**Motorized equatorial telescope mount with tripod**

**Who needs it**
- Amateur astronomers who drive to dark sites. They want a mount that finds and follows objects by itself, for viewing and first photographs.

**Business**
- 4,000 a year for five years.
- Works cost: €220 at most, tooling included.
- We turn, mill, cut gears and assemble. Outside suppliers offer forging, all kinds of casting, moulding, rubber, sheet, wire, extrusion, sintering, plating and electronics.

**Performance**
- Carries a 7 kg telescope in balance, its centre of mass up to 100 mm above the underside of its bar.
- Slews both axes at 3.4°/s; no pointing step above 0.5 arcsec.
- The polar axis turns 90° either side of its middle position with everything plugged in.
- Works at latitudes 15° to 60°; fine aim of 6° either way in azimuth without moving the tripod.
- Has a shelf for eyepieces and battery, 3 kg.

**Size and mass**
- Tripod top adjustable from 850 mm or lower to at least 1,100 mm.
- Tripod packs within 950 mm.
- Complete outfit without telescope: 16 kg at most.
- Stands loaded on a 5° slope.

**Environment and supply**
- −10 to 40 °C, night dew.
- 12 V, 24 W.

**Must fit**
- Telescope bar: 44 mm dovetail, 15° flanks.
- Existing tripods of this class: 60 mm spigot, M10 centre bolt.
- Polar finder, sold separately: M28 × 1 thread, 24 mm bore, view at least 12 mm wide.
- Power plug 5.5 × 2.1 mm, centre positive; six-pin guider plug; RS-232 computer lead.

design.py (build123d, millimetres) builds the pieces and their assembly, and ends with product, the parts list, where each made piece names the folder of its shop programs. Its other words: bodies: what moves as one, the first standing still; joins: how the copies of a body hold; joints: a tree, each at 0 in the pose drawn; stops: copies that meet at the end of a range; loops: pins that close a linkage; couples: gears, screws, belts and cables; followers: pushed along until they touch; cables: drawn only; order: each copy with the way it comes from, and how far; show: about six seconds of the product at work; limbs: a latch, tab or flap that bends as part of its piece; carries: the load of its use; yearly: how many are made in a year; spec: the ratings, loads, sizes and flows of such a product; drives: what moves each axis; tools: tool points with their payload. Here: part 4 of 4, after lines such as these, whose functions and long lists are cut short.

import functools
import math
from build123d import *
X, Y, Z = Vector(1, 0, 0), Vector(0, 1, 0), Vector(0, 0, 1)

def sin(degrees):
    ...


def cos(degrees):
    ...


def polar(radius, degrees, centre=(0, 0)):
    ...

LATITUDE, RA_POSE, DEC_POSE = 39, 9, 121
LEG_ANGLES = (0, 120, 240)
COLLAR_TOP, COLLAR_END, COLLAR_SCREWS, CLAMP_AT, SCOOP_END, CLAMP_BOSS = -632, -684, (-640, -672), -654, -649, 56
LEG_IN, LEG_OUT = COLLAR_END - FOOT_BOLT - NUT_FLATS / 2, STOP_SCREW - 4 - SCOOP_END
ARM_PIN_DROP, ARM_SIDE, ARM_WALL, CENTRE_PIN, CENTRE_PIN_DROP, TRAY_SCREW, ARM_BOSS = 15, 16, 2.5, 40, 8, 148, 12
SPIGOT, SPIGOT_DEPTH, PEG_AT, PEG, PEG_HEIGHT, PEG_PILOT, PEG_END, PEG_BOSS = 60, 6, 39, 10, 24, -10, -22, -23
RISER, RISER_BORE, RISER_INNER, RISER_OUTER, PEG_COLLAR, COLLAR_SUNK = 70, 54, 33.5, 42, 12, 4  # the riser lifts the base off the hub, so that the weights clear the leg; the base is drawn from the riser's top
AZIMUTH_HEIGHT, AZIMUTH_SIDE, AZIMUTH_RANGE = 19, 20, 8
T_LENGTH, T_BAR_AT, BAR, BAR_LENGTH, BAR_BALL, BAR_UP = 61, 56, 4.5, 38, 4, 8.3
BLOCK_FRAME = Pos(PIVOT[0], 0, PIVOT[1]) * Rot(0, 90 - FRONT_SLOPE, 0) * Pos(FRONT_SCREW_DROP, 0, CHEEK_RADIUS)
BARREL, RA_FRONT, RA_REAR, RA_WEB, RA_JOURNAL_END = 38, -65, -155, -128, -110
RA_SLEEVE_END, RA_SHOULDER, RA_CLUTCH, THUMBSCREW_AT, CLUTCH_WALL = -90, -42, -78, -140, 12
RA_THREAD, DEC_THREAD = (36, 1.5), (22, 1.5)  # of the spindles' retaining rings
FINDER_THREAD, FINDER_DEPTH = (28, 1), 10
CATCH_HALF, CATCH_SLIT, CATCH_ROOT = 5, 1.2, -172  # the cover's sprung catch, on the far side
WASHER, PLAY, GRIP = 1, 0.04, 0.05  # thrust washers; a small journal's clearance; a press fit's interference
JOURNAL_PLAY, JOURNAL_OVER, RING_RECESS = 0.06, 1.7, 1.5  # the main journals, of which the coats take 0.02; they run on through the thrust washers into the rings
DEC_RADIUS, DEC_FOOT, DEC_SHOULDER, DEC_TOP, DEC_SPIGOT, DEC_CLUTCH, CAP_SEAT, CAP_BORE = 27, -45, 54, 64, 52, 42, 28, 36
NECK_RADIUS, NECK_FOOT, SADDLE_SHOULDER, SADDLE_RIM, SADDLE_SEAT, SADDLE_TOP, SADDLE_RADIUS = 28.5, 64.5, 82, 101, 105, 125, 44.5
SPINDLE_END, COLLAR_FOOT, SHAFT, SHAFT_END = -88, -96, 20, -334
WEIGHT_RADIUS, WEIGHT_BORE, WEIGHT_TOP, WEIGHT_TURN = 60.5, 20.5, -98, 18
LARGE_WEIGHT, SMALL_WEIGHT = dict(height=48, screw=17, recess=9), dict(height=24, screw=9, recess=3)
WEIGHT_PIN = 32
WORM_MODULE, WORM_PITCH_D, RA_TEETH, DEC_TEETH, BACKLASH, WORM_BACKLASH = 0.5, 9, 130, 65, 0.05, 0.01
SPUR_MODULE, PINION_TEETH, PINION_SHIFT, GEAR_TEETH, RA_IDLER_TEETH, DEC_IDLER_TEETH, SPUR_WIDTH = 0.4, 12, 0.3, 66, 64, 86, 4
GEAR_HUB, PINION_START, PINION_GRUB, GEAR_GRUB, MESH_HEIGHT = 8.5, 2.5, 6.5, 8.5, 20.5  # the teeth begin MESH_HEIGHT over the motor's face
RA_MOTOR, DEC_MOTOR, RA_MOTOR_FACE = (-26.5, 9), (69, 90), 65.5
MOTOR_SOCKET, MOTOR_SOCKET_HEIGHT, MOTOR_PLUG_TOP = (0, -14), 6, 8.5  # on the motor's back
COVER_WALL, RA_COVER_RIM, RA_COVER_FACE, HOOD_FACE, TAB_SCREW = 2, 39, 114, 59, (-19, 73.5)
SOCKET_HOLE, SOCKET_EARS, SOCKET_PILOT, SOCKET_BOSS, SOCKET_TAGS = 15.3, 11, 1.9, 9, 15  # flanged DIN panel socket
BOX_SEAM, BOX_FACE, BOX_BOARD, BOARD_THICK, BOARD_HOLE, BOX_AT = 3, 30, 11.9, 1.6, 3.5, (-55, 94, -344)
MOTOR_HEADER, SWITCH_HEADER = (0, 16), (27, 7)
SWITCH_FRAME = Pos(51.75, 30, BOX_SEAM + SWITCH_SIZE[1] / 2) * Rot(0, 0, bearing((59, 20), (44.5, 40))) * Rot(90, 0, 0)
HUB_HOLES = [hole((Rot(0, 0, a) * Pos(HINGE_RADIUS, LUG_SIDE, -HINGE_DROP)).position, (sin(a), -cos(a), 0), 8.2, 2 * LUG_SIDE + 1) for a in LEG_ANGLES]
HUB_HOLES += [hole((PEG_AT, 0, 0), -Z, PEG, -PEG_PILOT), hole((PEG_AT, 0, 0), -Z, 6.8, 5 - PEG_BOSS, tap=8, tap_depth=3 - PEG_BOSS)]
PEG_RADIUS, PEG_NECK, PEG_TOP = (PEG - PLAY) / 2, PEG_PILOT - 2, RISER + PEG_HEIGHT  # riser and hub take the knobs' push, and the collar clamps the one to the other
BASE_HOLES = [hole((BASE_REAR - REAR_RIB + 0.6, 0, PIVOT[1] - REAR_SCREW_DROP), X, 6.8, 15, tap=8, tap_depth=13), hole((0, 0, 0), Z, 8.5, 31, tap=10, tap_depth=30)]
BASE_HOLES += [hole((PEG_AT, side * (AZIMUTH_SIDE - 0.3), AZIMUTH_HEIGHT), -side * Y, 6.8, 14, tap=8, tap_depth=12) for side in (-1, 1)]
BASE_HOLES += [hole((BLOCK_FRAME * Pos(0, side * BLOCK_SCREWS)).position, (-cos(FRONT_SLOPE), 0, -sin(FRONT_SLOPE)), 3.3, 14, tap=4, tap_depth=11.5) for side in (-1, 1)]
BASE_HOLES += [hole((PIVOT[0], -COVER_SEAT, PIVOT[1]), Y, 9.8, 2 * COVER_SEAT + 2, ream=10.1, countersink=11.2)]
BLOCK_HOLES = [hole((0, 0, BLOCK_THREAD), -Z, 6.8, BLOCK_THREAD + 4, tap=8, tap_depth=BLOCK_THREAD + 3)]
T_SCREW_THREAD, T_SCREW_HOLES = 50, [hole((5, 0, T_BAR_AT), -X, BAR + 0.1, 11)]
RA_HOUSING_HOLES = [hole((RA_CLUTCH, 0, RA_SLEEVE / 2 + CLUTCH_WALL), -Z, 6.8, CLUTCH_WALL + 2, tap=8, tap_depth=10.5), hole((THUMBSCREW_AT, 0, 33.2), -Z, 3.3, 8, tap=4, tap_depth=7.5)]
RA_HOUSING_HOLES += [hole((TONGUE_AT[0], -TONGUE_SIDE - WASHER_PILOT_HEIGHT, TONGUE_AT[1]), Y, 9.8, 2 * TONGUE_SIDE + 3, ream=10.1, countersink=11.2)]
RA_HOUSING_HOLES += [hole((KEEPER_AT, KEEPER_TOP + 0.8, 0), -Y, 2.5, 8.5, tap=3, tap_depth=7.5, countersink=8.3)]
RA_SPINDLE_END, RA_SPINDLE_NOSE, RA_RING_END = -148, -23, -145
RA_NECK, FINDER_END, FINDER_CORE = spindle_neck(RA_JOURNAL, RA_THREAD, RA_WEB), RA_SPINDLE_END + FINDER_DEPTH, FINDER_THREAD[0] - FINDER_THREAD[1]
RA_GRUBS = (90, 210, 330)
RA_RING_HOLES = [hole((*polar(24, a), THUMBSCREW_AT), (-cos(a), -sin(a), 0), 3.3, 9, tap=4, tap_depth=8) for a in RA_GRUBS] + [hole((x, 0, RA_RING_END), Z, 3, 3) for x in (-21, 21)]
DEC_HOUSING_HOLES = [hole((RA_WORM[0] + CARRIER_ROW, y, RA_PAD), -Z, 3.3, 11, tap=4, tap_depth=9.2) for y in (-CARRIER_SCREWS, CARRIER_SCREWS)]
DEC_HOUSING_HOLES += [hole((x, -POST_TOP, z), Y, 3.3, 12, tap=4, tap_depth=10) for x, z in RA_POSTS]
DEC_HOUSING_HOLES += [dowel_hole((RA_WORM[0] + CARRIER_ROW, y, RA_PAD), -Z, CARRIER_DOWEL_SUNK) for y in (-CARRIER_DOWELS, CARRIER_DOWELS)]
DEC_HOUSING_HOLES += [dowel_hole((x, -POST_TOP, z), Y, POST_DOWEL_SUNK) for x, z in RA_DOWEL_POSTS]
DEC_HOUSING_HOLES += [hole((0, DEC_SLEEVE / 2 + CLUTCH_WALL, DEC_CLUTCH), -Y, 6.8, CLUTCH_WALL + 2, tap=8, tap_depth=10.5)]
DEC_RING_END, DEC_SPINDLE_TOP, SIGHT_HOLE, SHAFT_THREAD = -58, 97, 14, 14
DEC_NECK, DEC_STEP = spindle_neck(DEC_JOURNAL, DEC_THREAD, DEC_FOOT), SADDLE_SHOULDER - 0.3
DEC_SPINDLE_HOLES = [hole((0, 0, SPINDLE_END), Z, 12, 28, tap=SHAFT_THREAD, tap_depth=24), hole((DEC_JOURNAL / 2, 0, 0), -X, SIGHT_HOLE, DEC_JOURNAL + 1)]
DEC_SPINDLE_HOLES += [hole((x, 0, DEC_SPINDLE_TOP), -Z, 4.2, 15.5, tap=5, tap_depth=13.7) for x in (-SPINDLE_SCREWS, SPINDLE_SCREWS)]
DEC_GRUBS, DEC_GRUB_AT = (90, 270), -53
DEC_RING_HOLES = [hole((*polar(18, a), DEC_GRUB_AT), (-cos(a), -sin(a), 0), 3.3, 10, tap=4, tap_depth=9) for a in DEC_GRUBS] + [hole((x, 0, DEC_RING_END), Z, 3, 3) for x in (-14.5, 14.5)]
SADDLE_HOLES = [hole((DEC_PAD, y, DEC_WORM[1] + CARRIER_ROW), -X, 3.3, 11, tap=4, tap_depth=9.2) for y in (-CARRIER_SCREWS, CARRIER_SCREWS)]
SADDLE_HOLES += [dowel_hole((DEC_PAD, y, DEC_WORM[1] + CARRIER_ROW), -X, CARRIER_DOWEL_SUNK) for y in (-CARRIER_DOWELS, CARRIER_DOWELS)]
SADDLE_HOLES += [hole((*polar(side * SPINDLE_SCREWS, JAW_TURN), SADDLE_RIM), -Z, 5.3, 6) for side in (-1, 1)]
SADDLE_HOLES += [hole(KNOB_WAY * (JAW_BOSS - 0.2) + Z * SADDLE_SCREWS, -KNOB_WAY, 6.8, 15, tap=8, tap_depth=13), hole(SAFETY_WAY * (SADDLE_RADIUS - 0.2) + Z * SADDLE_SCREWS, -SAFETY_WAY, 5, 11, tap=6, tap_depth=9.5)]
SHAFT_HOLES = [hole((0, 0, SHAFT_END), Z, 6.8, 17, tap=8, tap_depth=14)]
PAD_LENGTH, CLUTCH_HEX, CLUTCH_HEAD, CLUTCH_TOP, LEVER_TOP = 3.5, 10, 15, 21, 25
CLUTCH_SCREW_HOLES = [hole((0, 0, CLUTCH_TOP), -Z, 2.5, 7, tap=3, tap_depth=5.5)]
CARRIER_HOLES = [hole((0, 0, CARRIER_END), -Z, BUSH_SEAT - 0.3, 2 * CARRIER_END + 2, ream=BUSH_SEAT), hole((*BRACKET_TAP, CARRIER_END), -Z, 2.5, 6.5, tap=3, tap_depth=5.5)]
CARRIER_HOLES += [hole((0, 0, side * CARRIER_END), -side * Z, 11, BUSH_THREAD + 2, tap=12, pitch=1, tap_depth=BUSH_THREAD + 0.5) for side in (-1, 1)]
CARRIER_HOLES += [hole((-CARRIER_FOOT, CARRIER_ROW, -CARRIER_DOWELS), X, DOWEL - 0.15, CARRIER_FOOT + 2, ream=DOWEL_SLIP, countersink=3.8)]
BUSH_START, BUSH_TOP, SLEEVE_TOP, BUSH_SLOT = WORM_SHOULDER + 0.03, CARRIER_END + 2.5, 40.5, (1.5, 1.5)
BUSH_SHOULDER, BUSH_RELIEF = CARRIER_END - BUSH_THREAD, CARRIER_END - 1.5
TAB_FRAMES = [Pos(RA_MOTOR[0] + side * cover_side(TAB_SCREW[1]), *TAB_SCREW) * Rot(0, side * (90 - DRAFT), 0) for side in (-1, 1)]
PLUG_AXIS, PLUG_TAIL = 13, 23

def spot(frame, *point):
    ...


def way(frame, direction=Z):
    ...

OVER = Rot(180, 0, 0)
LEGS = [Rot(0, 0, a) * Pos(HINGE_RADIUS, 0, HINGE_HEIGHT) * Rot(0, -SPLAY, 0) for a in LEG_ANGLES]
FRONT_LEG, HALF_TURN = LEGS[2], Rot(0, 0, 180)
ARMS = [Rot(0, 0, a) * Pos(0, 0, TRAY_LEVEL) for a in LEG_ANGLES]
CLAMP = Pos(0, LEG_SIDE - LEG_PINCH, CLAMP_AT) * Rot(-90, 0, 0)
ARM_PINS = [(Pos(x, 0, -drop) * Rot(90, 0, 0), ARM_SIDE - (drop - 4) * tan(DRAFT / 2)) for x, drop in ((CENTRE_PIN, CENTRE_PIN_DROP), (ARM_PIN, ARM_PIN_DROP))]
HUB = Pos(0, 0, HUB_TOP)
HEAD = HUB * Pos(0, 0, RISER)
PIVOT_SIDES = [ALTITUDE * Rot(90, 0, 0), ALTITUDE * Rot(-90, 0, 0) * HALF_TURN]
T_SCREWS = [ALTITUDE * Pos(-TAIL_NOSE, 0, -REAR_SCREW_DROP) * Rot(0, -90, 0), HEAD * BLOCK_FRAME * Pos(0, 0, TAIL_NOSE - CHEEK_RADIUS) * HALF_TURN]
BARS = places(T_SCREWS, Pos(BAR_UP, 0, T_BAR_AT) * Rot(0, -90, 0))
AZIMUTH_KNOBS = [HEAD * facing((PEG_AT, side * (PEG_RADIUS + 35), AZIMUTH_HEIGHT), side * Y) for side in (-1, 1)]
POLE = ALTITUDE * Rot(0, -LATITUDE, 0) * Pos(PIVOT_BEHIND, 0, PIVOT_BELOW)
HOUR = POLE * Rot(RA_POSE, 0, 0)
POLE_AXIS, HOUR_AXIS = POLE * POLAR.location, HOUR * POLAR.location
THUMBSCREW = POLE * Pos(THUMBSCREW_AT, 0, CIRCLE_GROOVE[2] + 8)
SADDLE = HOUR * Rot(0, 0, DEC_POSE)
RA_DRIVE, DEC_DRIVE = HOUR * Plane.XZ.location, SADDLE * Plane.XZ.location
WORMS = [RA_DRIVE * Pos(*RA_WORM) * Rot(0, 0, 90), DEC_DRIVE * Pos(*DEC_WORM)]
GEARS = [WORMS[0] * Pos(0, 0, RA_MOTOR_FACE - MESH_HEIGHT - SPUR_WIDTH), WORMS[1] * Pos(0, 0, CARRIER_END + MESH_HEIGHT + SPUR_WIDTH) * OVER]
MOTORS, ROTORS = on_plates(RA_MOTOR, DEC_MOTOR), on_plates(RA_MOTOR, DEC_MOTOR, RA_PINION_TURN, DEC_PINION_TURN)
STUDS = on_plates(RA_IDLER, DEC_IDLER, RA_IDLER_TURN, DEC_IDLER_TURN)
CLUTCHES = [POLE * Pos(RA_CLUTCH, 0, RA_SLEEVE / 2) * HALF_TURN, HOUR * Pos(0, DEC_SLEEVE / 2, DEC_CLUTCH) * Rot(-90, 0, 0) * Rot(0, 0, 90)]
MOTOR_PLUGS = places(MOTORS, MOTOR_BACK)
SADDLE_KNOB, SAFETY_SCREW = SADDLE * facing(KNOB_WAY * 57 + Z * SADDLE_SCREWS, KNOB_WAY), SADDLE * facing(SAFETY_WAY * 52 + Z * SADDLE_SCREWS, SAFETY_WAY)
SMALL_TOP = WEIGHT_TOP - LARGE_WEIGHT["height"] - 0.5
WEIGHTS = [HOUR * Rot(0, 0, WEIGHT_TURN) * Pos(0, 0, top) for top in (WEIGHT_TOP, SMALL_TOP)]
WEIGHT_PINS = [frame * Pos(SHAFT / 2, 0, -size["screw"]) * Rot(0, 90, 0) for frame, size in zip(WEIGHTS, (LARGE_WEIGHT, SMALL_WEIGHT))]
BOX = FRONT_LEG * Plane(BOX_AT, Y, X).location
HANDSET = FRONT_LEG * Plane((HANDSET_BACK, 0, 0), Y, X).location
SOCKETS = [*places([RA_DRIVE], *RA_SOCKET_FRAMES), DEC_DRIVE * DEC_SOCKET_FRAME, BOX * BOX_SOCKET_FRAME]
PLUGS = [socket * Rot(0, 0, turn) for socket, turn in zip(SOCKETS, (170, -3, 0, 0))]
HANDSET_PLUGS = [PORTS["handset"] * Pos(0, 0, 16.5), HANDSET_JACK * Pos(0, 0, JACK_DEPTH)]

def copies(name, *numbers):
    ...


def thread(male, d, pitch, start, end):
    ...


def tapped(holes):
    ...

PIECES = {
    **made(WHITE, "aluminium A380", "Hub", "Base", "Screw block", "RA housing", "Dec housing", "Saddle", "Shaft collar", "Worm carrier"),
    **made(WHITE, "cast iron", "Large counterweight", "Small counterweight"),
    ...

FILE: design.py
for name, threads in {
    "Hub": tapped(HUB_HOLES), "Base": tapped(BASE_HOLES), "Screw block": tapped(BLOCK_HOLES), "RA housing": tapped(RA_HOUSING_HOLES), "Saddle": tapped(SADDLE_HOLES),
    "Worm carrier": tapped(CARRIER_HOLES), "Dec housing": tapped(DEC_HOUSING_HOLES),
    "Azimuth peg": [thread(True, 8, 1.25, (0, 0, PEG_NECK), (0, 0, PEG_END))],
    "T-screw": [thread(True, 8, 1.25, (0, 0, 0), (0, 0, T_SCREW_THREAD))],
    "RA spindle": [thread(True, *RA_THREAD, (0, 0, RA_SPINDLE_END), (0, 0, RA_NECK[0][1])), thread(False, *FINDER_THREAD, (0, 0, RA_SPINDLE_END), (0, 0, FINDER_END))],
    "RA retaining ring": [thread(False, *RA_THREAD, (0, 0, RA_RING_END), (0, 0, RA_WEB - WASHER - RING_RECESS)), *tapped(RA_RING_HOLES)],
    "Dec spindle": [thread(True, *DEC_THREAD, (0, 0, DEC_RING_END - 3), (0, 0, DEC_NECK[0][1])), *tapped(DEC_SPINDLE_HOLES)],
    "Dec retaining ring": [thread(False, *DEC_THREAD, (0, 0, DEC_RING_END), (0, 0, DEC_FOOT - WASHER - RING_RECESS)), *tapped(DEC_RING_HOLES)],
    "Counterweight shaft": [thread(True, SHAFT_THREAD, 2, (0, 0, SPINDLE_END - 2), (0, 0, SPINDLE_END + 20)), *tapped(SHAFT_HOLES)],
    "End stop": [thread(True, 8, 1.25, (0, 0, 2.5), (0, 0, 11))],
    "Clutch screw": [thread(True, 8, 1.25, (0, 0, PAD_LENGTH), (0, 0, CLUTCH_HEAD - 2.5)), *tapped(CLUTCH_SCREW_HOLES)],
    "Worm bush": [thread(True, 12, 1, (0, 0, BUSH_SHOULDER), (0, 0, BUSH_RELIEF))],
    "Worm sleeve": [thread(True, 12, 1, (0, 0, BUSH_SHOULDER), (0, 0, SLEEVE_TOP - 0.8))],
}.items():
    PIECES[name]["threads"] = threads

SIDES = ("right", "rear", "front")
CLAMP_SECTIONS = [*copies("Clamp leg section", 1, 2), "Box leg section-1"]
AXES = ("RA", "Dec")
BODIES = {
    "hub": ["Hub-1", "Riser-1"],
    "spreader centre": ["Spreader centre-1"], "tray": ["Tray-1", *copies("Tray nut", 1, 2, 3)], "centre knob": ["Centre knob-1"],
    "base": ["Base-1", "Centre washer-1", "Screw block-1", *copies("Block screw", 1, 2), "Pivot washer-1", "Pivot bolt-1", "Pivot nut-1", "Pivot cover-1", "Latitude scale-1"],
    "near azimuth knob": ["Azimuth knob-1"], "far azimuth knob": ["Azimuth knob-2"],
    "rear T-screw": ["T-screw-1"], "front T-screw": ["T-screw-2"], "rear bar": ["Tommy bar-1", "Bar ball-1"], "front bar": ["Tommy bar-2", "Bar ball-2"],
    "RA housing": ["RA housing-1", *copies("Friction washer", 1, 2), "Large thrust washer-1", "Clutch pad-1", "Circle keeper screw-1"],
    "RA circle": ["RA circle-1"], "rear cover": ["Rear cover-1"], "circle thumbscrew": ["Circle thumbscrew-1"],
    "RA wheel": ["RA worm wheel-1"],
    "Dec housing": ["Dec housing-1", "RA spindle-1", "RA retaining ring-1", *copies("Ring grub screw", 1, 2, 3), *copies("Medium thrust washer", 1, 2, 3), "Front cap-1", "Dec circle-1", "Circle grub screw-1", "Clutch pad-2",
                    "RA motor bracket-1", *copies("RA bracket screw", 1, 2), *copies("Dowel pin", 5, 6), "RA motor cover-1", *copies("RA cover screw", 1, 2), *copies("DIN socket", 1, 2), *copies("DIN plug", 1, 2), *copies("Socket screw", 1, 2, 3, 4)],
    "Dec wheel": ["Dec worm wheel-1"],
    "saddle": ["Saddle-1", "Dec spindle-1", *copies("Spindle screw", 1, 2), "Dec retaining ring-1", *copies("Ring grub screw", 4, 5), *copies("Small thrust washer", 1, 2), "Shaft collar-1", "Counterweight shaft-1", "End stop-1", "Dec motor bracket-1",
               "Dec bracket screw-1", "Dec motor cover-1", "Dec gear cover-1", *copies("Dec cover screw", 1, 2), "DIN socket-3", "DIN plug-3", *copies("Socket screw", 5, 6)],
    "saddle knob": ["Saddle knob-1"], "safety screw": ["Safety screw-1"],
    "large weight": ["Large counterweight-1", "Weight pin-1"], "small weight": ["Small counterweight-1", "Weight pin-2"], "large weight screw": ["Weight screw-1"], "small weight screw": ["Weight screw-2"],
}
for k, (side, section) in enumerate(zip(SIDES, CLAMP_SECTIONS), 1):
    pair, four = (2 * k - 1, 2 * k), range(4 * k - 3, 4 * k + 1)
    BODIES |= {f"{side} leg": [section, *[f"{piece}-{k}" for piece in ("Collar leg section", "Leg collar", "Pressure plate", "Clamp nut", "Spreader bracket")],
                               *copies("Leg lug", *pair), *copies("Collar screw", *pair), *copies("Lug screw", *four), *copies("Bracket screw", *four)],
               f"{side} inner leg": [f"{piece}-{k}" for piece in ("Inner leg section", "Foot", "Leg cap", "Stop screw", "Foot bolt", "Foot nut")],
               f"{side} arm": [f"Spreader arm-{k}", *copies("Spreader pin", *pair), *copies("Spreader nut", *pair)],
               f"{side} leg clamp": [f"Leg clamp screw-{k}"], f"{side} tray screw": [f"Tray screw-{k}"]}
BODIES["front leg"] += [*[f"{piece}-1" for piece in ("Box bracket", "Control box front", "Control box back", "Controller board", "Handset port", "Guider port", "Power jack", "Power lamp", "Power switch", "Handset cradle",
                                                     "Handset front", "Handset back", "Keypad", "Display window", "Handset board", "Display", "Handset jack", "Computer jack")],
                        *[copy for piece in ("Box screw", "Shell screw", "Handset insert", "Handset screw") for copy in copies(piece, 1, 2, 3, 4)],
                        "DIN socket-4", "DIN plug-4", *copies("Socket screw", 7, 8), *copies("Handset plug", 1, 2)]
CARRIED_BY = ("Dec housing", "saddle")
for k, (axis, body) in enumerate(zip(AXES, CARRIED_BY), 1):
    BODIES[body] += [f"{piece}-{k}" for piece in ("Worm carrier", "Mesh shim", "Worm bush", "Worm sleeve", "Sleeve locknut", "Stepper motor", "Motor plug", "Idler stud", "Idler clip")]
    BODIES[body] += copies("Carrier screw", 2 * k - 1, 2 * k) + copies("Dowel pin", 2 * k - 1, 2 * k) + copies("Motor screw", *range(4 * k - 3, 4 * k + 1))
    BODIES |= {f"{axis} lever": [f"Clutch screw-{k}", f"Clutch lever-{k}", f"Lever screw-{k}"], f"{axis} worm": [f"Worm-{k}", f"Worm spur gear-{k}", f"Gear grub screw-{k}"],
               f"{axis} idler": [f"{axis} idler gear-1"], f"{axis} rotor": [f"Stepper rotor-{k}", f"Pinion-{k}", f"Gear grub screw-{k + 2}"]}


def joint(name, kind, on, moves, frame, **more):
    return {"name": name, "type": kind, "on": on, "moves": moves, "at": spot(frame, 0, 0, 0), "axis": way(frame), **more}


def hand_turned(name, on, frame, inward, outward, pitch=1.25, **more):
    """A hand screw that goes so many millimetres in and out."""
    return joint(name, "screw", on, name, frame, pitch=pitch, range=[round(-360 * inward / pitch), round(360 * outward / pitch)], **more)


LOOSE, BAR_MIDDLE = 180, BAR_LENGTH / 2 - BAR_UP
SMALL_TRAVEL = SMALL_TOP - SMALL_WEIGHT["height"] - SHAFT_END
FOLD, TRAY_AWAY, COVER_AWAY, TRAY_SCREW_OUT, AZIMUTH_TRAVEL = 90, 420, 120, 60, PEG_AT * sin(AZIMUTH_RANGE)
turns = lambda travel: round(360 * travel / 1.25)
TRAY_SCREWS_OUT = {f"{side} tray screw": round(360 * TRAY_SCREW_OUT / 0.8) for side in SIDES}
(CENTRE_HINGE, _), (ARM_HINGE, _) = ARM_PINS
# A hand screw's range is its working travel, though each can be screwed right out
JOINTS = [
    # With the tray off, the spreader's centre is pushed down, and draws the legs in to 3 degrees. The wing nuts that set the hinges' friction have no joints
    *[joint(f"{side} leg", "hinge", "hub", f"{side} leg", leg * Rot(90, 0, 0), holds_by=[f"Leg lug-{2 * k}", "Hub-1"]) for k, (side, leg) in enumerate(zip(SIDES, LEGS), 1)],
    *[joint(f"{side} arm", "hinge", f"{side} leg", f"{side} arm", arm * ARM_HINGE) for side, arm in zip(SIDES, ARMS)],
    joint("fold", "hinge", "right arm", "spreader centre", ARMS[0] * CENTRE_HINGE * OVER, range=[0, FOLD], lifted=True, after={**TRAY_SCREWS_OUT, "tray": TRAY_AWAY}),
    joint("tray", "slide", "spreader centre", "tray", ARMS[0] * Rot(0, -78, 0), range=[0, TRAY_AWAY], comes_out=True, after=TRAY_SCREWS_OUT, holds_by="hand"),
    *[hand_turned(f"{side} tray screw", "tray", arm * Pos(TRAY_SCREW, 0, 2) * OVER, 0, TRAY_SCREW_OUT, 0.8, comes_out=True) for side, arm in zip(SIDES, ARMS)],
    *[hand_turned(f"{side} leg clamp", f"{side} leg", leg * CLAMP * Pos(0, 0, 10), 0, 2) for side, leg in zip(SIDES, LEGS)],
    *[joint(f"{side} leg length", "slide", f"{side} leg", f"{side} inner leg", leg * Pos(0, 0, CLAMP_AT) * OVER, range=[-LEG_IN, LEG_OUT], lifted=True, after={f"{side} leg clamp": LOOSE}, holds_by=[section, f"Inner leg section-{k}"])
      for k, (side, leg, section) in enumerate(zip(SIDES, LEGS, CLAMP_SECTIONS), 1)],
    hand_turned("centre knob", "base", HEAD * Pos(0, 0, 8) * OVER, 0, 1.5, 1.5),
    joint("azimuth", "hinge", "hub", "base", HEAD, range=[-AZIMUTH_RANGE, AZIMUTH_RANGE], after={"centre knob": 45, "near azimuth knob": turns(6), "far azimuth knob": turns(6)}, holds_by=["Azimuth knob-1", "Azimuth peg-1"]),
    *[hand_turned(f"{side} azimuth knob", "base", knob * Pos(0, 0, -25), AZIMUTH_TRAVEL, 6, after={f"{other} azimuth knob": turns(6), "azimuth": sign * AZIMUTH_RANGE})
      for side, other, sign, knob in zip(("near", "far"), ("far", "near"), (-1, 1), AZIMUTH_KNOBS)],
    # The latitude is set with the rear cover off and the weights' shaft swung aside, as the polar finder needs it.
    joint("altitude", "hinge", "base", "RA housing", PIVOT_SIDES[0], range=[10 - LATITUDE, 65 - LATITUDE], holds_by=["T-screw-1", "RA housing-1"]),
    hand_turned("rear T-screw", "base", T_SCREWS[0] * Pos(0, 0, 22), 15.3, 17, after={"right ascension": -80, "front bar": BAR_MIDDLE, "front T-screw": turns(18), "rear bar": BAR_MIDDLE}),
    hand_turned("front T-screw", "base", T_SCREWS[1] * Pos(0, 0, 32), 15.4, 18, after={"right ascension": -80, "front bar": BAR_MIDDLE, "rear bar": BAR_MIDDLE, "rear T-screw": turns(17)}),
    *[joint(f"{end} bar", "slide", f"{end} T-screw", f"{end} bar", frame * Pos(0, 0, BAR_UP) * OVER, range=[0, 2 * BAR_MIDDLE], holds_by="hand") for end, frame in zip(("rear", "front"), BARS)],
    hand_turned("circle thumbscrew", "RA housing", THUMBSCREW * Pos(0, 0, -5), 0, 0.35, 0.7),
    joint("RA circle", "hinge", "RA housing", "RA circle", POLE_AXIS * Pos(0, 0, RA_REAR + 5), after={"circle thumbscrew": LOOSE}, holds_by=["Circle thumbscrew-1", "RA circle-1"]),
    joint("rear cover", "slide", "RA housing", "rear cover", POLE_AXIS * Pos(0, 0, RA_REAR - 3) * OVER, range=[0, COVER_AWAY], loose=True, holds_by=["RA housing-1", "Rear cover-1"]),
    # Both axes turn without end at their clutches and gears; the cables, and the Dec drive near the base, leave right ascension some 100 degrees each way and declination 180
    hand_turned("RA lever", "RA housing", CLUTCHES[0] * Pos(0, 0, 9), 0, 1.25 / 4),
    joint("RA clutch", "hinge", "RA housing", "RA wheel", HOUR_AXIS * Pos(0, 0, RA_CLUTCH), range=[-180, 180], after={"RA lever": 90}, holds_by=["Clutch pad-1", "RA worm wheel-1"]),
    joint("right ascension", "hinge", "RA wheel", "Dec housing", HOUR_AXIS * Pos(0, 0, RA_CLUTCH), range=[-180, 180]),
    hand_turned("Dec lever", "Dec housing", CLUTCHES[1] * Pos(0, 0, 9), 0, 1.25 / 4),
    joint("Dec clutch", "hinge", "Dec housing", "Dec wheel", HOUR * Pos(0, 0, DEC_CLUTCH), range=[-180, 180], after={"Dec lever": 90}, holds_by=["Clutch pad-2", "Dec worm wheel-1"]),
    joint("declination", "hinge", "Dec wheel", "saddle", HOUR * Pos(0, 0, DEC_CLUTCH), range=[-180, 180]),
    *[joint(f"{axis} {part}", "hinge", body, f"{axis} {part}", frame) for k, (axis, body) in enumerate(zip(AXES, CARRIED_BY))
      for part, frame in (("worm", WORMS[k]), ("idler", STUDS[k] * Pos(0, 0, MESH_HEIGHT + 2)), ("rotor", MOTORS[k]))],
    hand_turned("saddle knob", "saddle", SADDLE_KNOB * Pos(0, 0, -14), 5, 10),
    hand_turned("safety screw", "saddle", SAFETY_SCREW * Pos(0, 0, -12), 5, 8, 1),
    *[hand_turned(f"{size} weight screw", f"{size} weight", frame * Pos(0, 0, WEIGHT_PIN + 10), 0, 2) for size, frame in zip(("large", "small"), WEIGHT_PINS)],
    # The loosened weights also turn on their shaft, and slide off it once the end stop is unscrewed
    joint("small weight", "slide", "saddle", "small weight", WEIGHTS[1] * OVER, range=[-0.5, SMALL_TRAVEL], after={"small weight screw": LOOSE}, holds_by=["Weight pin-2", "Counterweight shaft-1"]),
    joint("large weight", "slide", "saddle", "large weight", WEIGHTS[0] * OVER, range=[WEIGHT_TOP - COLLAR_FOOT, SMALL_TRAVEL + 0.5], after={"large weight screw": LOOSE, "small weight screw": LOOSE, "small weight": SMALL_TRAVEL},
          holds_by=["Weight pin-1", "Counterweight shaft-1"]),
]
COUPLES = []
for k, (axis, main, wheel_teeth, idler_teeth, hand) in enumerate((("RA", "right ascension", RA_TEETH, RA_IDLER_TEETH, 1), ("Dec", "declination", DEC_TEETH, DEC_IDLER_TEETH, -1)), 1):
    COUPLES += [{"follows": f"{axis} worm", "drive": main, "ratio": hand * wheel_teeth, "between": [f"Worm-{k}", f"{axis} worm wheel-1"]},
                {"follows": f"{axis} idler", "drive": f"{axis} worm", "ratio": hand * GEAR_TEETH / idler_teeth, "between": [f"{axis} idler gear-1", f"Worm spur gear-{k}"]},
                {"follows": f"{axis} rotor", "drive": f"{axis} idler", "ratio": -idler_teeth / PINION_TEETH, "between": [f"Pinion-{k}", f"{axis} idler gear-1"]}]

# Worms, wheels, journals and thrust faces are packed with lithium grease with MoS2, good to -30 C; the drives' peak torques count on it.
# The grub screws, the motors', spindle and keeper screws, the worm bushes and the peg are set with thread-locking compound, which no join lists
JOINS = [
    *[[f"Dowel pin-{k}", seat, "press"] for k, seat in enumerate(["Dec housing-1"] * 2 + ["Saddle-1"] * 2 + ["Dec housing-1"] * 2, 1)],
    *[[f"Motor plug-{k}", f"Stepper motor-{k}", "press"] for k in (1, 2)],  # held by their contacts' springs
    *[[f"Handset insert-{k}", "Handset front-1", "press"] for k in (1, 2, 3, 4)],  # knurled and set hot
    *[[f"Leg cap-{k}", f"Inner leg section-{k}", "press"] for k in (1, 2, 3)],
    *[[f"Tray nut-{k}", "Tray-1", "press"] for k in (1, 2, 3)],
    *[[f"Bar ball-{k}", f"Tommy bar-{k}", "press"] for k in (1, 2)],
    *[[f"Idler stud-{k}", f"{axis} motor bracket-1", "stake"] for k, axis in enumerate(AXES, 1)],
    *[[f"DIN plug-{k}", f"DIN socket-{k}", "press"] for k in (1, 2, 3, 4)],  # held by their contacts' springs
    *[[f"{part}-1", "Controller board-1", "solder"] for part in ("Handset port", "Guider port", "Power jack", "Power lamp")],
    *[[f"{part}-1", "Handset board-1", "solder"] for part in ("Display", "Handset jack", "Computer jack")],
    ["RA spindle-1", "Dec housing-1", "press"], ["Dec spindle-1", "Saddle-1", "press"], ["Front cap-1", "Dec housing-1", "press"],
    ["Pivot cover-1", "Base-1", "glue"], ["Latitude scale-1", "Base-1", "glue"], ["Display window-1", "Handset front-1", "glue"],
    ["Power switch-1", "Control box front-1", "press"], ["Handset plug-1", "Handset port-1", "press"], ["Handset plug-2", "Handset jack-1", "press"],  # they catch by their own ears and latches
    *[["Handset cradle-1", part, "snap"] for part in ("Box leg section-1", "Collar leg section-3", *copies("Lug screw", 9, 10, 11, 12))], ["Handset back-1", "Handset cradle-1", "rests"],
]


def put(names, frame, travel, direction=Z):
    return {"put": [names] if isinstance(names, str) else names, "from": way(frame, direction), "travel": travel}


def first(*names):
    return {"put": list(names)}


def group(name, *steps):
    return {"group": name, "steps": list(steps)}


def leg_steps(k):
    leg = LEGS[k - 1]
    sliding = group(f"inner leg {k}", first(f"Inner leg section-{k}"), put(f"Foot-{k}", leg, 35, -Z), put(f"Foot bolt-{k}", leg, 50, X), put(f"Foot nut-{k}", leg, 18, -X), put(f"Leg cap-{k}", leg, 15))
    return [sliding, group(
        f"leg {k}", first(f"Leg collar-{k}"), put(f"Clamp nut-{k}", leg, 35), put(f"Pressure plate-{k}", leg, 40), put([f"Collar leg section-{k}", CLAMP_SECTIONS[k - 1]], leg, 55),
        put(copies("Collar screw", 2 * k - 1, 2 * k), leg, 15, -Y), put(copies("Leg lug", 2 * k - 1, 2 * k), leg, 50), put(copies("Lug screw", 4 * k - 3, 4 * k - 2), leg, 18, Y),
        put(copies("Lug screw", 4 * k - 1, 4 * k), leg, 18, -Y), put(f"@inner leg {k}", leg, 610, -Z), put(f"Stop screw-{k}", leg, 15, X), put(f"Leg clamp screw-{k}", leg, 22, Y),
        put(f"Spreader bracket-{k}", leg, 10, -X), put(copies("Bracket screw", *range(4 * k - 3, 4 * k + 1)), leg, 15, -X)),
        put(f"@leg {k}", Rot(0, 0, LEG_ANGLES[k - 1]), 70, X), put(f"Hinge washer-{2 * k - 1}", leg, 5, Y), put(f"Hinge bolt-{k}", leg, 85, Y), put(f"Hinge washer-{2 * k}", leg, 18, -Y), put(f"Hinge wing nut-{k}", leg, 18, -Y)]


def carrier_group(k):
    frame = WORMS[k - 1]
    return group(f"carrier {k}", first(f"Worm carrier-{k}"), put(f"Worm bush-{k}", frame, 18, -Z), put(f"Worm-{k}", frame, 78), put(f"Worm sleeve-{k}", frame, 42))


def motor_group(k, axis):
    motor, shaft = MOTORS[k - 1], ROTORS[k - 1]
    return group(f"motor {k}", first(f"{axis} motor bracket-1"), put(f"Idler stud-{k}", motor, 5), put([f"Stepper motor-{k}", f"Stepper rotor-{k}"], motor, 15, -Z), put(copies("Motor screw", *range(4 * k - 3, 4 * k + 1)), motor, 10),
                 put(f"Pinion-{k}", motor, 25), put(f"Gear grub screw-{k + 2}", shaft, 6, X), put(f"{axis} idler gear-1", motor, 10), put(f"Idler clip-{k}", STUDS[k - 1], 8, -X))


def socket_steps(k):
    return [put(f"DIN socket-{k}", SOCKETS[k - 1], 15), put(copies("Socket screw", 2 * k - 1, 2 * k), SOCKETS[k - 1], 12)]


def clutch_steps(k):
    return [put(f"{piece}-{k}", CLUTCHES[k - 1], travel) for piece, travel in (("Clutch pad", 16), ("Clutch screw", 12), ("Clutch lever", 10), ("Lever screw", 10))]


ORDER = [
    first("Hub-1"), put("Riser-1", HUB, 10), put("Azimuth peg-1", HUB, 95), *[step for k in (1, 2, 3) for step in leg_steps(k)],
    *[{"put": [f"Spreader arm-{k}"], "path": [way(leg, 25 * Z), way(leg, 450 * Y)]} for k, leg in enumerate(LEGS, 1)], put("Spreader centre-1", HEAD, 20, -Z),
    *[step for k, arm in enumerate(ARMS, 1) for step in (put(copies("Spreader pin", 2 * k - 1, 2 * k), arm, 45, -Y), put(copies("Spreader nut", 2 * k - 1, 2 * k), arm, 12, Y))],
    group("tray", first("Tray-1"), put(copies("Tray nut", 1, 2, 3), HEAD, 5)), {"put": ["@tray"], "path": [[0, 0, 15], [-420, 0, 0]]}, put(copies("Tray screw", 1, 2, 3), HEAD, 20, -Z),
    *[group(f"T-screw {k}", first(f"T-screw-{k}"), put(f"Tommy bar-{k}", BARS[k - 1], 40, -Z), put(f"Bar ball-{k}", BARS[k - 1], 8)) for k in (1, 2)],
    group("RA spindle", first("Dec housing-1"), put(copies("Dowel pin", 1, 2), HOUR, 8), put(copies("Dowel pin", 5, 6), RA_DRIVE, 10), put("RA spindle-1", HOUR, 45, -X), put("Medium thrust washer-1", HOUR, 110, -X), put("RA worm wheel-1", HOUR, 110, -X), put("Large thrust washer-1", HOUR, 90, -X)),
    group("RA ring", first("RA retaining ring-1"), *[put(f"Ring grub screw-{k}", POLE_AXIS, 8, Vector(polar(1, a))) for k, a in enumerate(RA_GRUBS, 1)]),
    group("Dec spindle", first("Saddle-1"), put(copies("Dowel pin", 3, 4), SADDLE, 8, X), put("Dec spindle-1", HOUR, 36, -Z), put(copies("Spindle screw", 1, 2), HOUR, 20),
          put("Small thrust washer-1", HOUR, 175, -Z), put("Dec worm wheel-1", HOUR, 175, -Z)),
    carrier_group(1), carrier_group(2), motor_group(1, "RA"), motor_group(2, "Dec"),
    group("RA cover", first("RA motor cover-1"), *socket_steps(1), *socket_steps(2)), group("Dec cover", first("Dec motor cover-1"), *socket_steps(3)),
    group("tongue", first("RA housing-1"), *[put(f"Friction washer-{k}", side, 5) for k, side in enumerate(PIVOT_SIDES, 1)]),
    group("head", first("Base-1"), put("@tongue", HEAD, 80),
          put("Pivot washer-1", PIVOT_SIDES[0], 8), put("Pivot bolt-1", PIVOT_SIDES[0], 80), put("Pivot nut-1", PIVOT_SIDES[1], 15),
          put("Pivot cover-1", PIVOT_SIDES[0], 15), put("Latitude scale-1", PIVOT_SIDES[1], 15),
          put("Screw block-1", HEAD * BLOCK_FRAME, 10), put(copies("Block screw", 1, 2), HEAD * BLOCK_FRAME, 16), put("@T-screw 1", T_SCREWS[0], 35), put("@T-screw 2", T_SCREWS[1], 45),
          put("@RA spindle", HOUR, 90, X), put("Medium thrust washer-2", HOUR, 38, -X), put("@RA ring", HOUR, 38, -X), put("RA circle-1", HOUR, 30, -X), put("Circle keeper screw-1", POLE, 8, Y), put("Circle thumbscrew-1", POLE, 10), *clutch_steps(1),
          put("Mesh shim-1", HOUR, 12), put("@carrier 1", HOUR, 12), put(copies("Carrier screw", 1, 2), HOUR, 20), put("Sleeve locknut-1", RA_DRIVE, 28), put("Worm spur gear-1", RA_DRIVE, 18), put("Gear grub screw-1", GEARS[0], 6, X),
          put("@motor 1", RA_DRIVE, 30), put(copies("RA bracket screw", 1, 2), RA_DRIVE, 35), put("Motor plug-1", MOTOR_PLUGS[0], 8), put("@RA cover", RA_DRIVE, 68), *[put(f"RA cover screw-{k}", RA_DRIVE * frame, 8) for k, frame in enumerate(TAB_FRAMES, 1)],
          put("Dec circle-1", HOUR, 14), put("Circle grub screw-1", HOUR, 8, Y), put("Medium thrust washer-3", HOUR, 14), put("@Dec spindle", HOUR, 160), put("Small thrust washer-2", HOUR, 48, -Z), put("Dec retaining ring-1", HOUR, 48, -Z),
          *[put(f"Ring grub screw-{k}", SADDLE, 8, Vector(polar(1, a))) for k, a in enumerate(DEC_GRUBS, 4)], *clutch_steps(2),
          put("Mesh shim-2", SADDLE, 35, X), put("@carrier 2", SADDLE, 35, X), put(copies("Carrier screw", 3, 4), SADDLE, 20, X), put("@motor 2", DEC_DRIVE, 60), put("Sleeve locknut-2", DEC_DRIVE, 28), put("Dec bracket screw-1", DEC_DRIVE, 10),
          put("Worm spur gear-2", DEC_DRIVE, 18), put("Gear grub screw-2", GEARS[1], 6, X), put("Motor plug-2", MOTOR_PLUGS[1], 8), put("@Dec cover", DEC_DRIVE, 40, -Z), put("Dec gear cover-1", DEC_DRIVE, 30), put(copies("Dec cover screw", 1, 2), DEC_DRIVE, 16),
          put("Saddle knob-1", SADDLE_KNOB, 32), put("Safety screw-1", SAFETY_SCREW, 22), put("Front cap-1", HOUR, 10, X), put("Rear cover-1", HOUR, 22, -X)),
    put("@head", HEAD, 30), put("Centre washer-1", HEAD, 12, -Z), put("Centre knob-1", HEAD, 70 + RISER, -Z), *[put(f"Azimuth knob-{k}", knob, 20) for k, knob in enumerate(AZIMUTH_KNOBS, 1)],
    put("Shaft collar-1", HOUR, 48, -Z), put("Counterweight shaft-1", HOUR, 32, -Z),
    *[step for k, size in ((1, "Large"), (2, "Small")) for step in (put(f"{size} counterweight-1", HOUR, 240, -Z), put(f"Weight pin-{k}", WEIGHT_PINS[k - 1], 55), put(f"Weight screw-{k}", WEIGHT_PINS[k - 1], 22))],
    put("End stop-1", HOUR, 14, -Z),
    group("controller", first("Controller board-1"), put(["Handset port-1", "Guider port-1", "Power jack-1", "Power lamp-1"], BOX, 8)),
    group("control box", first("Control box front-1"), *socket_steps(4), put("Power switch-1", BOX * SWITCH_FRAME, 14), put("@controller", BOX, 32, -Z), put("Control box back-1", BOX, 14, -Z),
          put(copies("Shell screw", 1, 2, 3, 4), BOX, 25, -Z), put("Box bracket-1", BOX, 45, -Z), put(copies("Box screw", 3, 4), BOX, 15, -Z)),
    put("@control box", FRONT_LEG, 20, -X), put(copies("Box screw", 1, 2), FRONT_LEG, 15, -X),
    group("handset board", first("Handset board-1"), put("Display-1", HANDSET, 5), put(["Handset jack-1", "Computer jack-1"], HANDSET, 5, -Z)),
    group("handset", first("Handset front-1"), put(copies("Handset insert", 1, 2, 3, 4), HANDSET, 10, -Z), put("Display window-1", HANDSET, 5), put("Keypad-1", HANDSET, 18, -Z), put("@handset board", HANDSET, 14, -Z), put("Handset back-1", HANDSET, 20, -Z), put(copies("Handset screw", 1, 2, 3, 4), HANDSET, 28, -Z)),
    put("Handset cradle-1", FRONT_LEG, 45, X), {"put": ["@handset"], "path": [way(FRONT_LEG, 47 * Z), way(FRONT_LEG, 300 * X)]},
    *[put(f"DIN plug-{k}", place, 12) for k, place in enumerate(PLUGS, 1)], *[put(f"Handset plug-{k}", place, 15) for k, place in enumerate(HANDSET_PLUGS, 1)],
]


def on(body, frame, *points):
    return [(body, Vector(spot(frame, *point))) for point in points]


def cable(d, finish, *stations):
    """Runs smoothly through its stations; the first and the last only give the way in which its ends point."""
    runs = zip(stations, stations[1:], stations[2:])
    return {"d": d, "finish": finish, "through": [[body, [round(v, 2) for v in at], [round(v, 4) for v in ((after - at).normalized() + (at - before).normalized()).normalized()]]
                                                  for (_, before), (body, at), (_, after) in runs]}


def coil(points, radius, pitch):
    """The stations of a coiled lead, four to the turn, round a line through these points."""
    line, stations, side = Edge.make_spline([Vector(p) for p in points]), [], Z
    count = round(4 * line.length / pitch)
    for k in range(count + 1):
        along = line % (k / count)
        side = (side - along * side.dot(along)).normalized()
        stations.append(tuple(line @ (k / count) + (side * cos(90 * k) + along.cross(side) * sin(90 * k)) * radius))
    return stations


def service_loop(centre, radius, start, quarters, low, high):
    """The stations of a lead's slack, coiled clockwise from one level to another."""
    return [(*polar(radius, start - 90 * k, centre), low + (high - low) * k / quarters) for k in range(quarters + 1)]


TAIL, BOARD_TOP = [(PLUG_TAIL - 10, 0, PLUG_AXIS), (PLUG_TAIL, 0, PLUG_AXIS)], BOX_BOARD + BOARD_THICK
SOCKET_BACK = RA_COVER_FACE - SOCKET_TAGS
COILED_LEAD = [(36, 13, -245), (28, -10, -292), (25, -33, -338), (0, -52, -357), (-30, -30, -372), (-34, 16, -394), (-24, 58, -408), (-8, 80, -402)]

# Supply: 12 V, 2 A from a battery pack or mains adapter (sold apart) at the power jack, through a resettable fuse, the rocker switch and a diode against wrong polarity.
#   12 V rail, 1.6 A at most: both stepper drivers, and the handset port. The rocker switch is the only stop, and cuts both drives.
#   5 V rail, 0.1 A, from a regulator on each board: microcontroller, lamp, display.
# RA motor, 0.8 A a phase: driver U3, header J4, box socket, motor cable (cores 1 to 4), RA IN socket, RA motor lead, motor plug.
# Dec motor, 0.8 A a phase: driver U4, header J4, box socket, motor cable (cores 5 to 8), RA IN socket, link, DEC OUT socket, Dec cable, Dec socket, Dec motor lead, motor plug.
# Handset: 12 V and a serial line by its coiled lead; it holds the catalogue (512 KB), lights its keys, and has an RS-232 jack for a computer and for updates.
# No brakes (the worms lock themselves), no encoders (steps are counted), no fan.
CABLES = [
    # the motor cable, 810 long
    cable(6, "black rubber", *on("front leg", PLUGS[3], *TAIL), *on("front leg", HUB, (44, -207, -276), (65, -280, -205)), *on("hub", HUB, (126, -382, -101)), *on("hub", HEAD, (108, -395, -31), (90, -378, 0), (85, -343, 26)),
          *on("base", HEAD, (95, -289, 45), (106, -226, 83), (66, -152, 106)), *on("Dec housing", PLUGS[0], *TAIL[::-1])),
    cable(6, "black rubber", *on("Dec housing", PLUGS[1], *TAIL), *on("Dec housing", HEAD, (18, -114, 229), (-26, -90, 211), (-42, -62, 168)),
          *on("RA housing", HEAD, (-44, -47, 112), (-54, -31, 78), (-74, 0, 66), (-103, 34, 67), (-127, 52, 95), (-131, 46, 180)), *on("saddle", HEAD, (-141, 26, 226), (-122, 14, 250)), *on("saddle", PLUGS[2], *TAIL[::-1])),
    cable(3, "#3a3a3c rubber", *on("front leg", HANDSET_PLUGS[1], (0, 0, 5), (0, 0, 15)), *on("front leg", FRONT_LEG, *coil(COILED_LEAD, 5.5, 7), (6, 78, -382)), *on("front leg", HANDSET_PLUGS[0], (0, 0, 15), (0, 0, 5))),
    # The leads under the covers are soldered to their sockets beforehand, and end in keyed plugs; their slack lets each cover be held beside its place while they are plugged in
    cable(2, "red rubber", *on("Dec housing", RA_DRIVE, (-38, -20, SOCKET_BACK + 1), (-38, -10, SOCKET_BACK + 1), *service_loop(RA_MOTOR, 9.5, 180, 8, 96, 107), (-33, 20, 109.5)), *on("Dec housing", MOTOR_PLUGS[0], (0, 0, MOTOR_PLUG_TOP), (0, 0, 0))),
    cable(2, "blue rubber", *on("Dec housing", RA_DRIVE, (-33.5, -16, SOCKET_BACK + 5), (-33.5, -16, SOCKET_BACK), (RA_MOTOR[0], -17, 92), (-19.5, -16, SOCKET_BACK), (-19.5, -16, SOCKET_BACK + 5))),
    cable(2, "blue rubber", *on("saddle", SOCKETS[2], (3.8, 0, 0), (3.8, 0, -SOCKET_TAGS)), *on("saddle", MOTORS[1], *service_loop((0, 1), 14, 0, 5, -40, -50)), *on("saddle", MOTOR_PLUGS[1], (0, 0, MOTOR_PLUG_TOP), (0, 0, 0))),
    cable(2.5, "red rubber", *on("front leg", BOX, (*MOTOR_HEADER, 0), (*MOTOR_HEADER, BOARD_TOP), *service_loop((0, 1), 13, 30, 3, 25.5, 25.5), (-4, 19, 22)), *on("front leg", SOCKETS[3], (0, -2, -SOCKET_TAGS), (0, -2, 0))),
    *[cable(1.3, "red rubber", *on("front leg", BOX, (SWITCH_HEADER[0] + side, SWITCH_HEADER[1], 0), (SWITCH_HEADER[0] + side, SWITCH_HEADER[1], BOARD_TOP), (28 + side, -1, 24), (22, -5 - side, 25.5), (17 - side, 4, 25.5), (24 - side, 17, 24), (31 + 2 * side, 26 + side, 15)),
            *on("front leg", BOX * SWITCH_FRAME, (-3 * side, 0, -10), (-3 * side, 0, 0))) for side in (-1, 1)],
]

product = {
    "name": "Motorized equatorial telescope mount with tripod",
    "yearly": 4000,
    "pieces": PIECES,
    "bodies": BODIES,
    "joins": JOINS,
    "joints": JOINTS,
    "loops": [{"between": [f"{side} arm", "spreader centre"], "at": spot(arm * CENTRE_HINGE, 0, 0, 0), "axis": way(arm * CENTRE_HINGE)} for side, arm in zip(SIDES[1:], ARMS[1:])],
    "couples": COUPLES,
    "limbs": [{"name": "cover catch", "of": "Rear cover-1", "box": [[27, -CATCH_HALF - CATCH_SLIT / 2, CATCH_ROOT + 0.2], [34, CATCH_HALF + CATCH_SLIT / 2, RA_REAR + 1]],
               "at": spot(POLE_AXIS, 30.2, 0, CATCH_ROOT + 0.2), "axis": way(POLE_AXIS, Y), "range": [0, 1.9]}],
    "followers": [{"joint": "altitude", "between": ["RA housing-1", "T-screw-1"], "toward": -1}, {"joint": "cover catch", "between": ["Rear cover-1", "RA housing-1"], "toward": -1}],
    "stops": [
        *[{"joint": "fold", "at": at, "between": ["Spreader centre-1", "Spreader arm-1"]} for at in (0, FOLD)],
        *[{"joint": f"{side} leg length", "at": at, "between": [f"{piece}-{k}", f"Leg collar-{k}"]} for k, side in enumerate(SIDES, 1) for at, piece in ((-LEG_IN, "Foot bolt"), (LEG_OUT, "Stop screw"))],
        *[{"joint": "azimuth", "at": side * AZIMUTH_RANGE, "between": ["Base-1", "Azimuth peg-1"]} for side in (-1, 1)],
        {"joint": "small weight", "at": SMALL_TRAVEL, "between": ["Small counterweight-1", "End stop-1"]},
    ],
    "drives": [{"joint": name, "by": [f"Stepper motor-{k}", f"Stepper rotor-{k}"], "rated": rated, "peak": 4 * rated, "speed": 3.4, "brake": False} for k, name, rated in ((1, "right ascension", 3), (2, "declination", 2))],
    "tools": [{"on": "Saddle-1", "at": spot(SADDLE, 0, 0, SADDLE_SEAT), "payload_kg": 7}],
    "carries": [{"on": ["Saddle-1"], "newtons": 69}],
    "cables": CABLES,
    "order": ORDER,
    "show": [{"move": {"right ascension": -70, "declination": -90}, "seconds": 1.6}, {"move": {"right ascension": -45, "declination": -90}, "seconds": 1.2, "steady": True},
             {"move": {"right ascension": 60, "declination": 100}, "seconds": 2.2}, {"move": {"right ascension": 0, "declination": 0}, "seconds": 1.4}],
    "spec": {"grams": 14400, "volts": 12, "watts": 24, "celsius": [-10, 40]},  # head 3.2 kg, tripod with its riser 3.9 kg, weights 5.2 kg; 0.6 kg of shaft and 1.5 kg of drives, box and handset are estimates
}
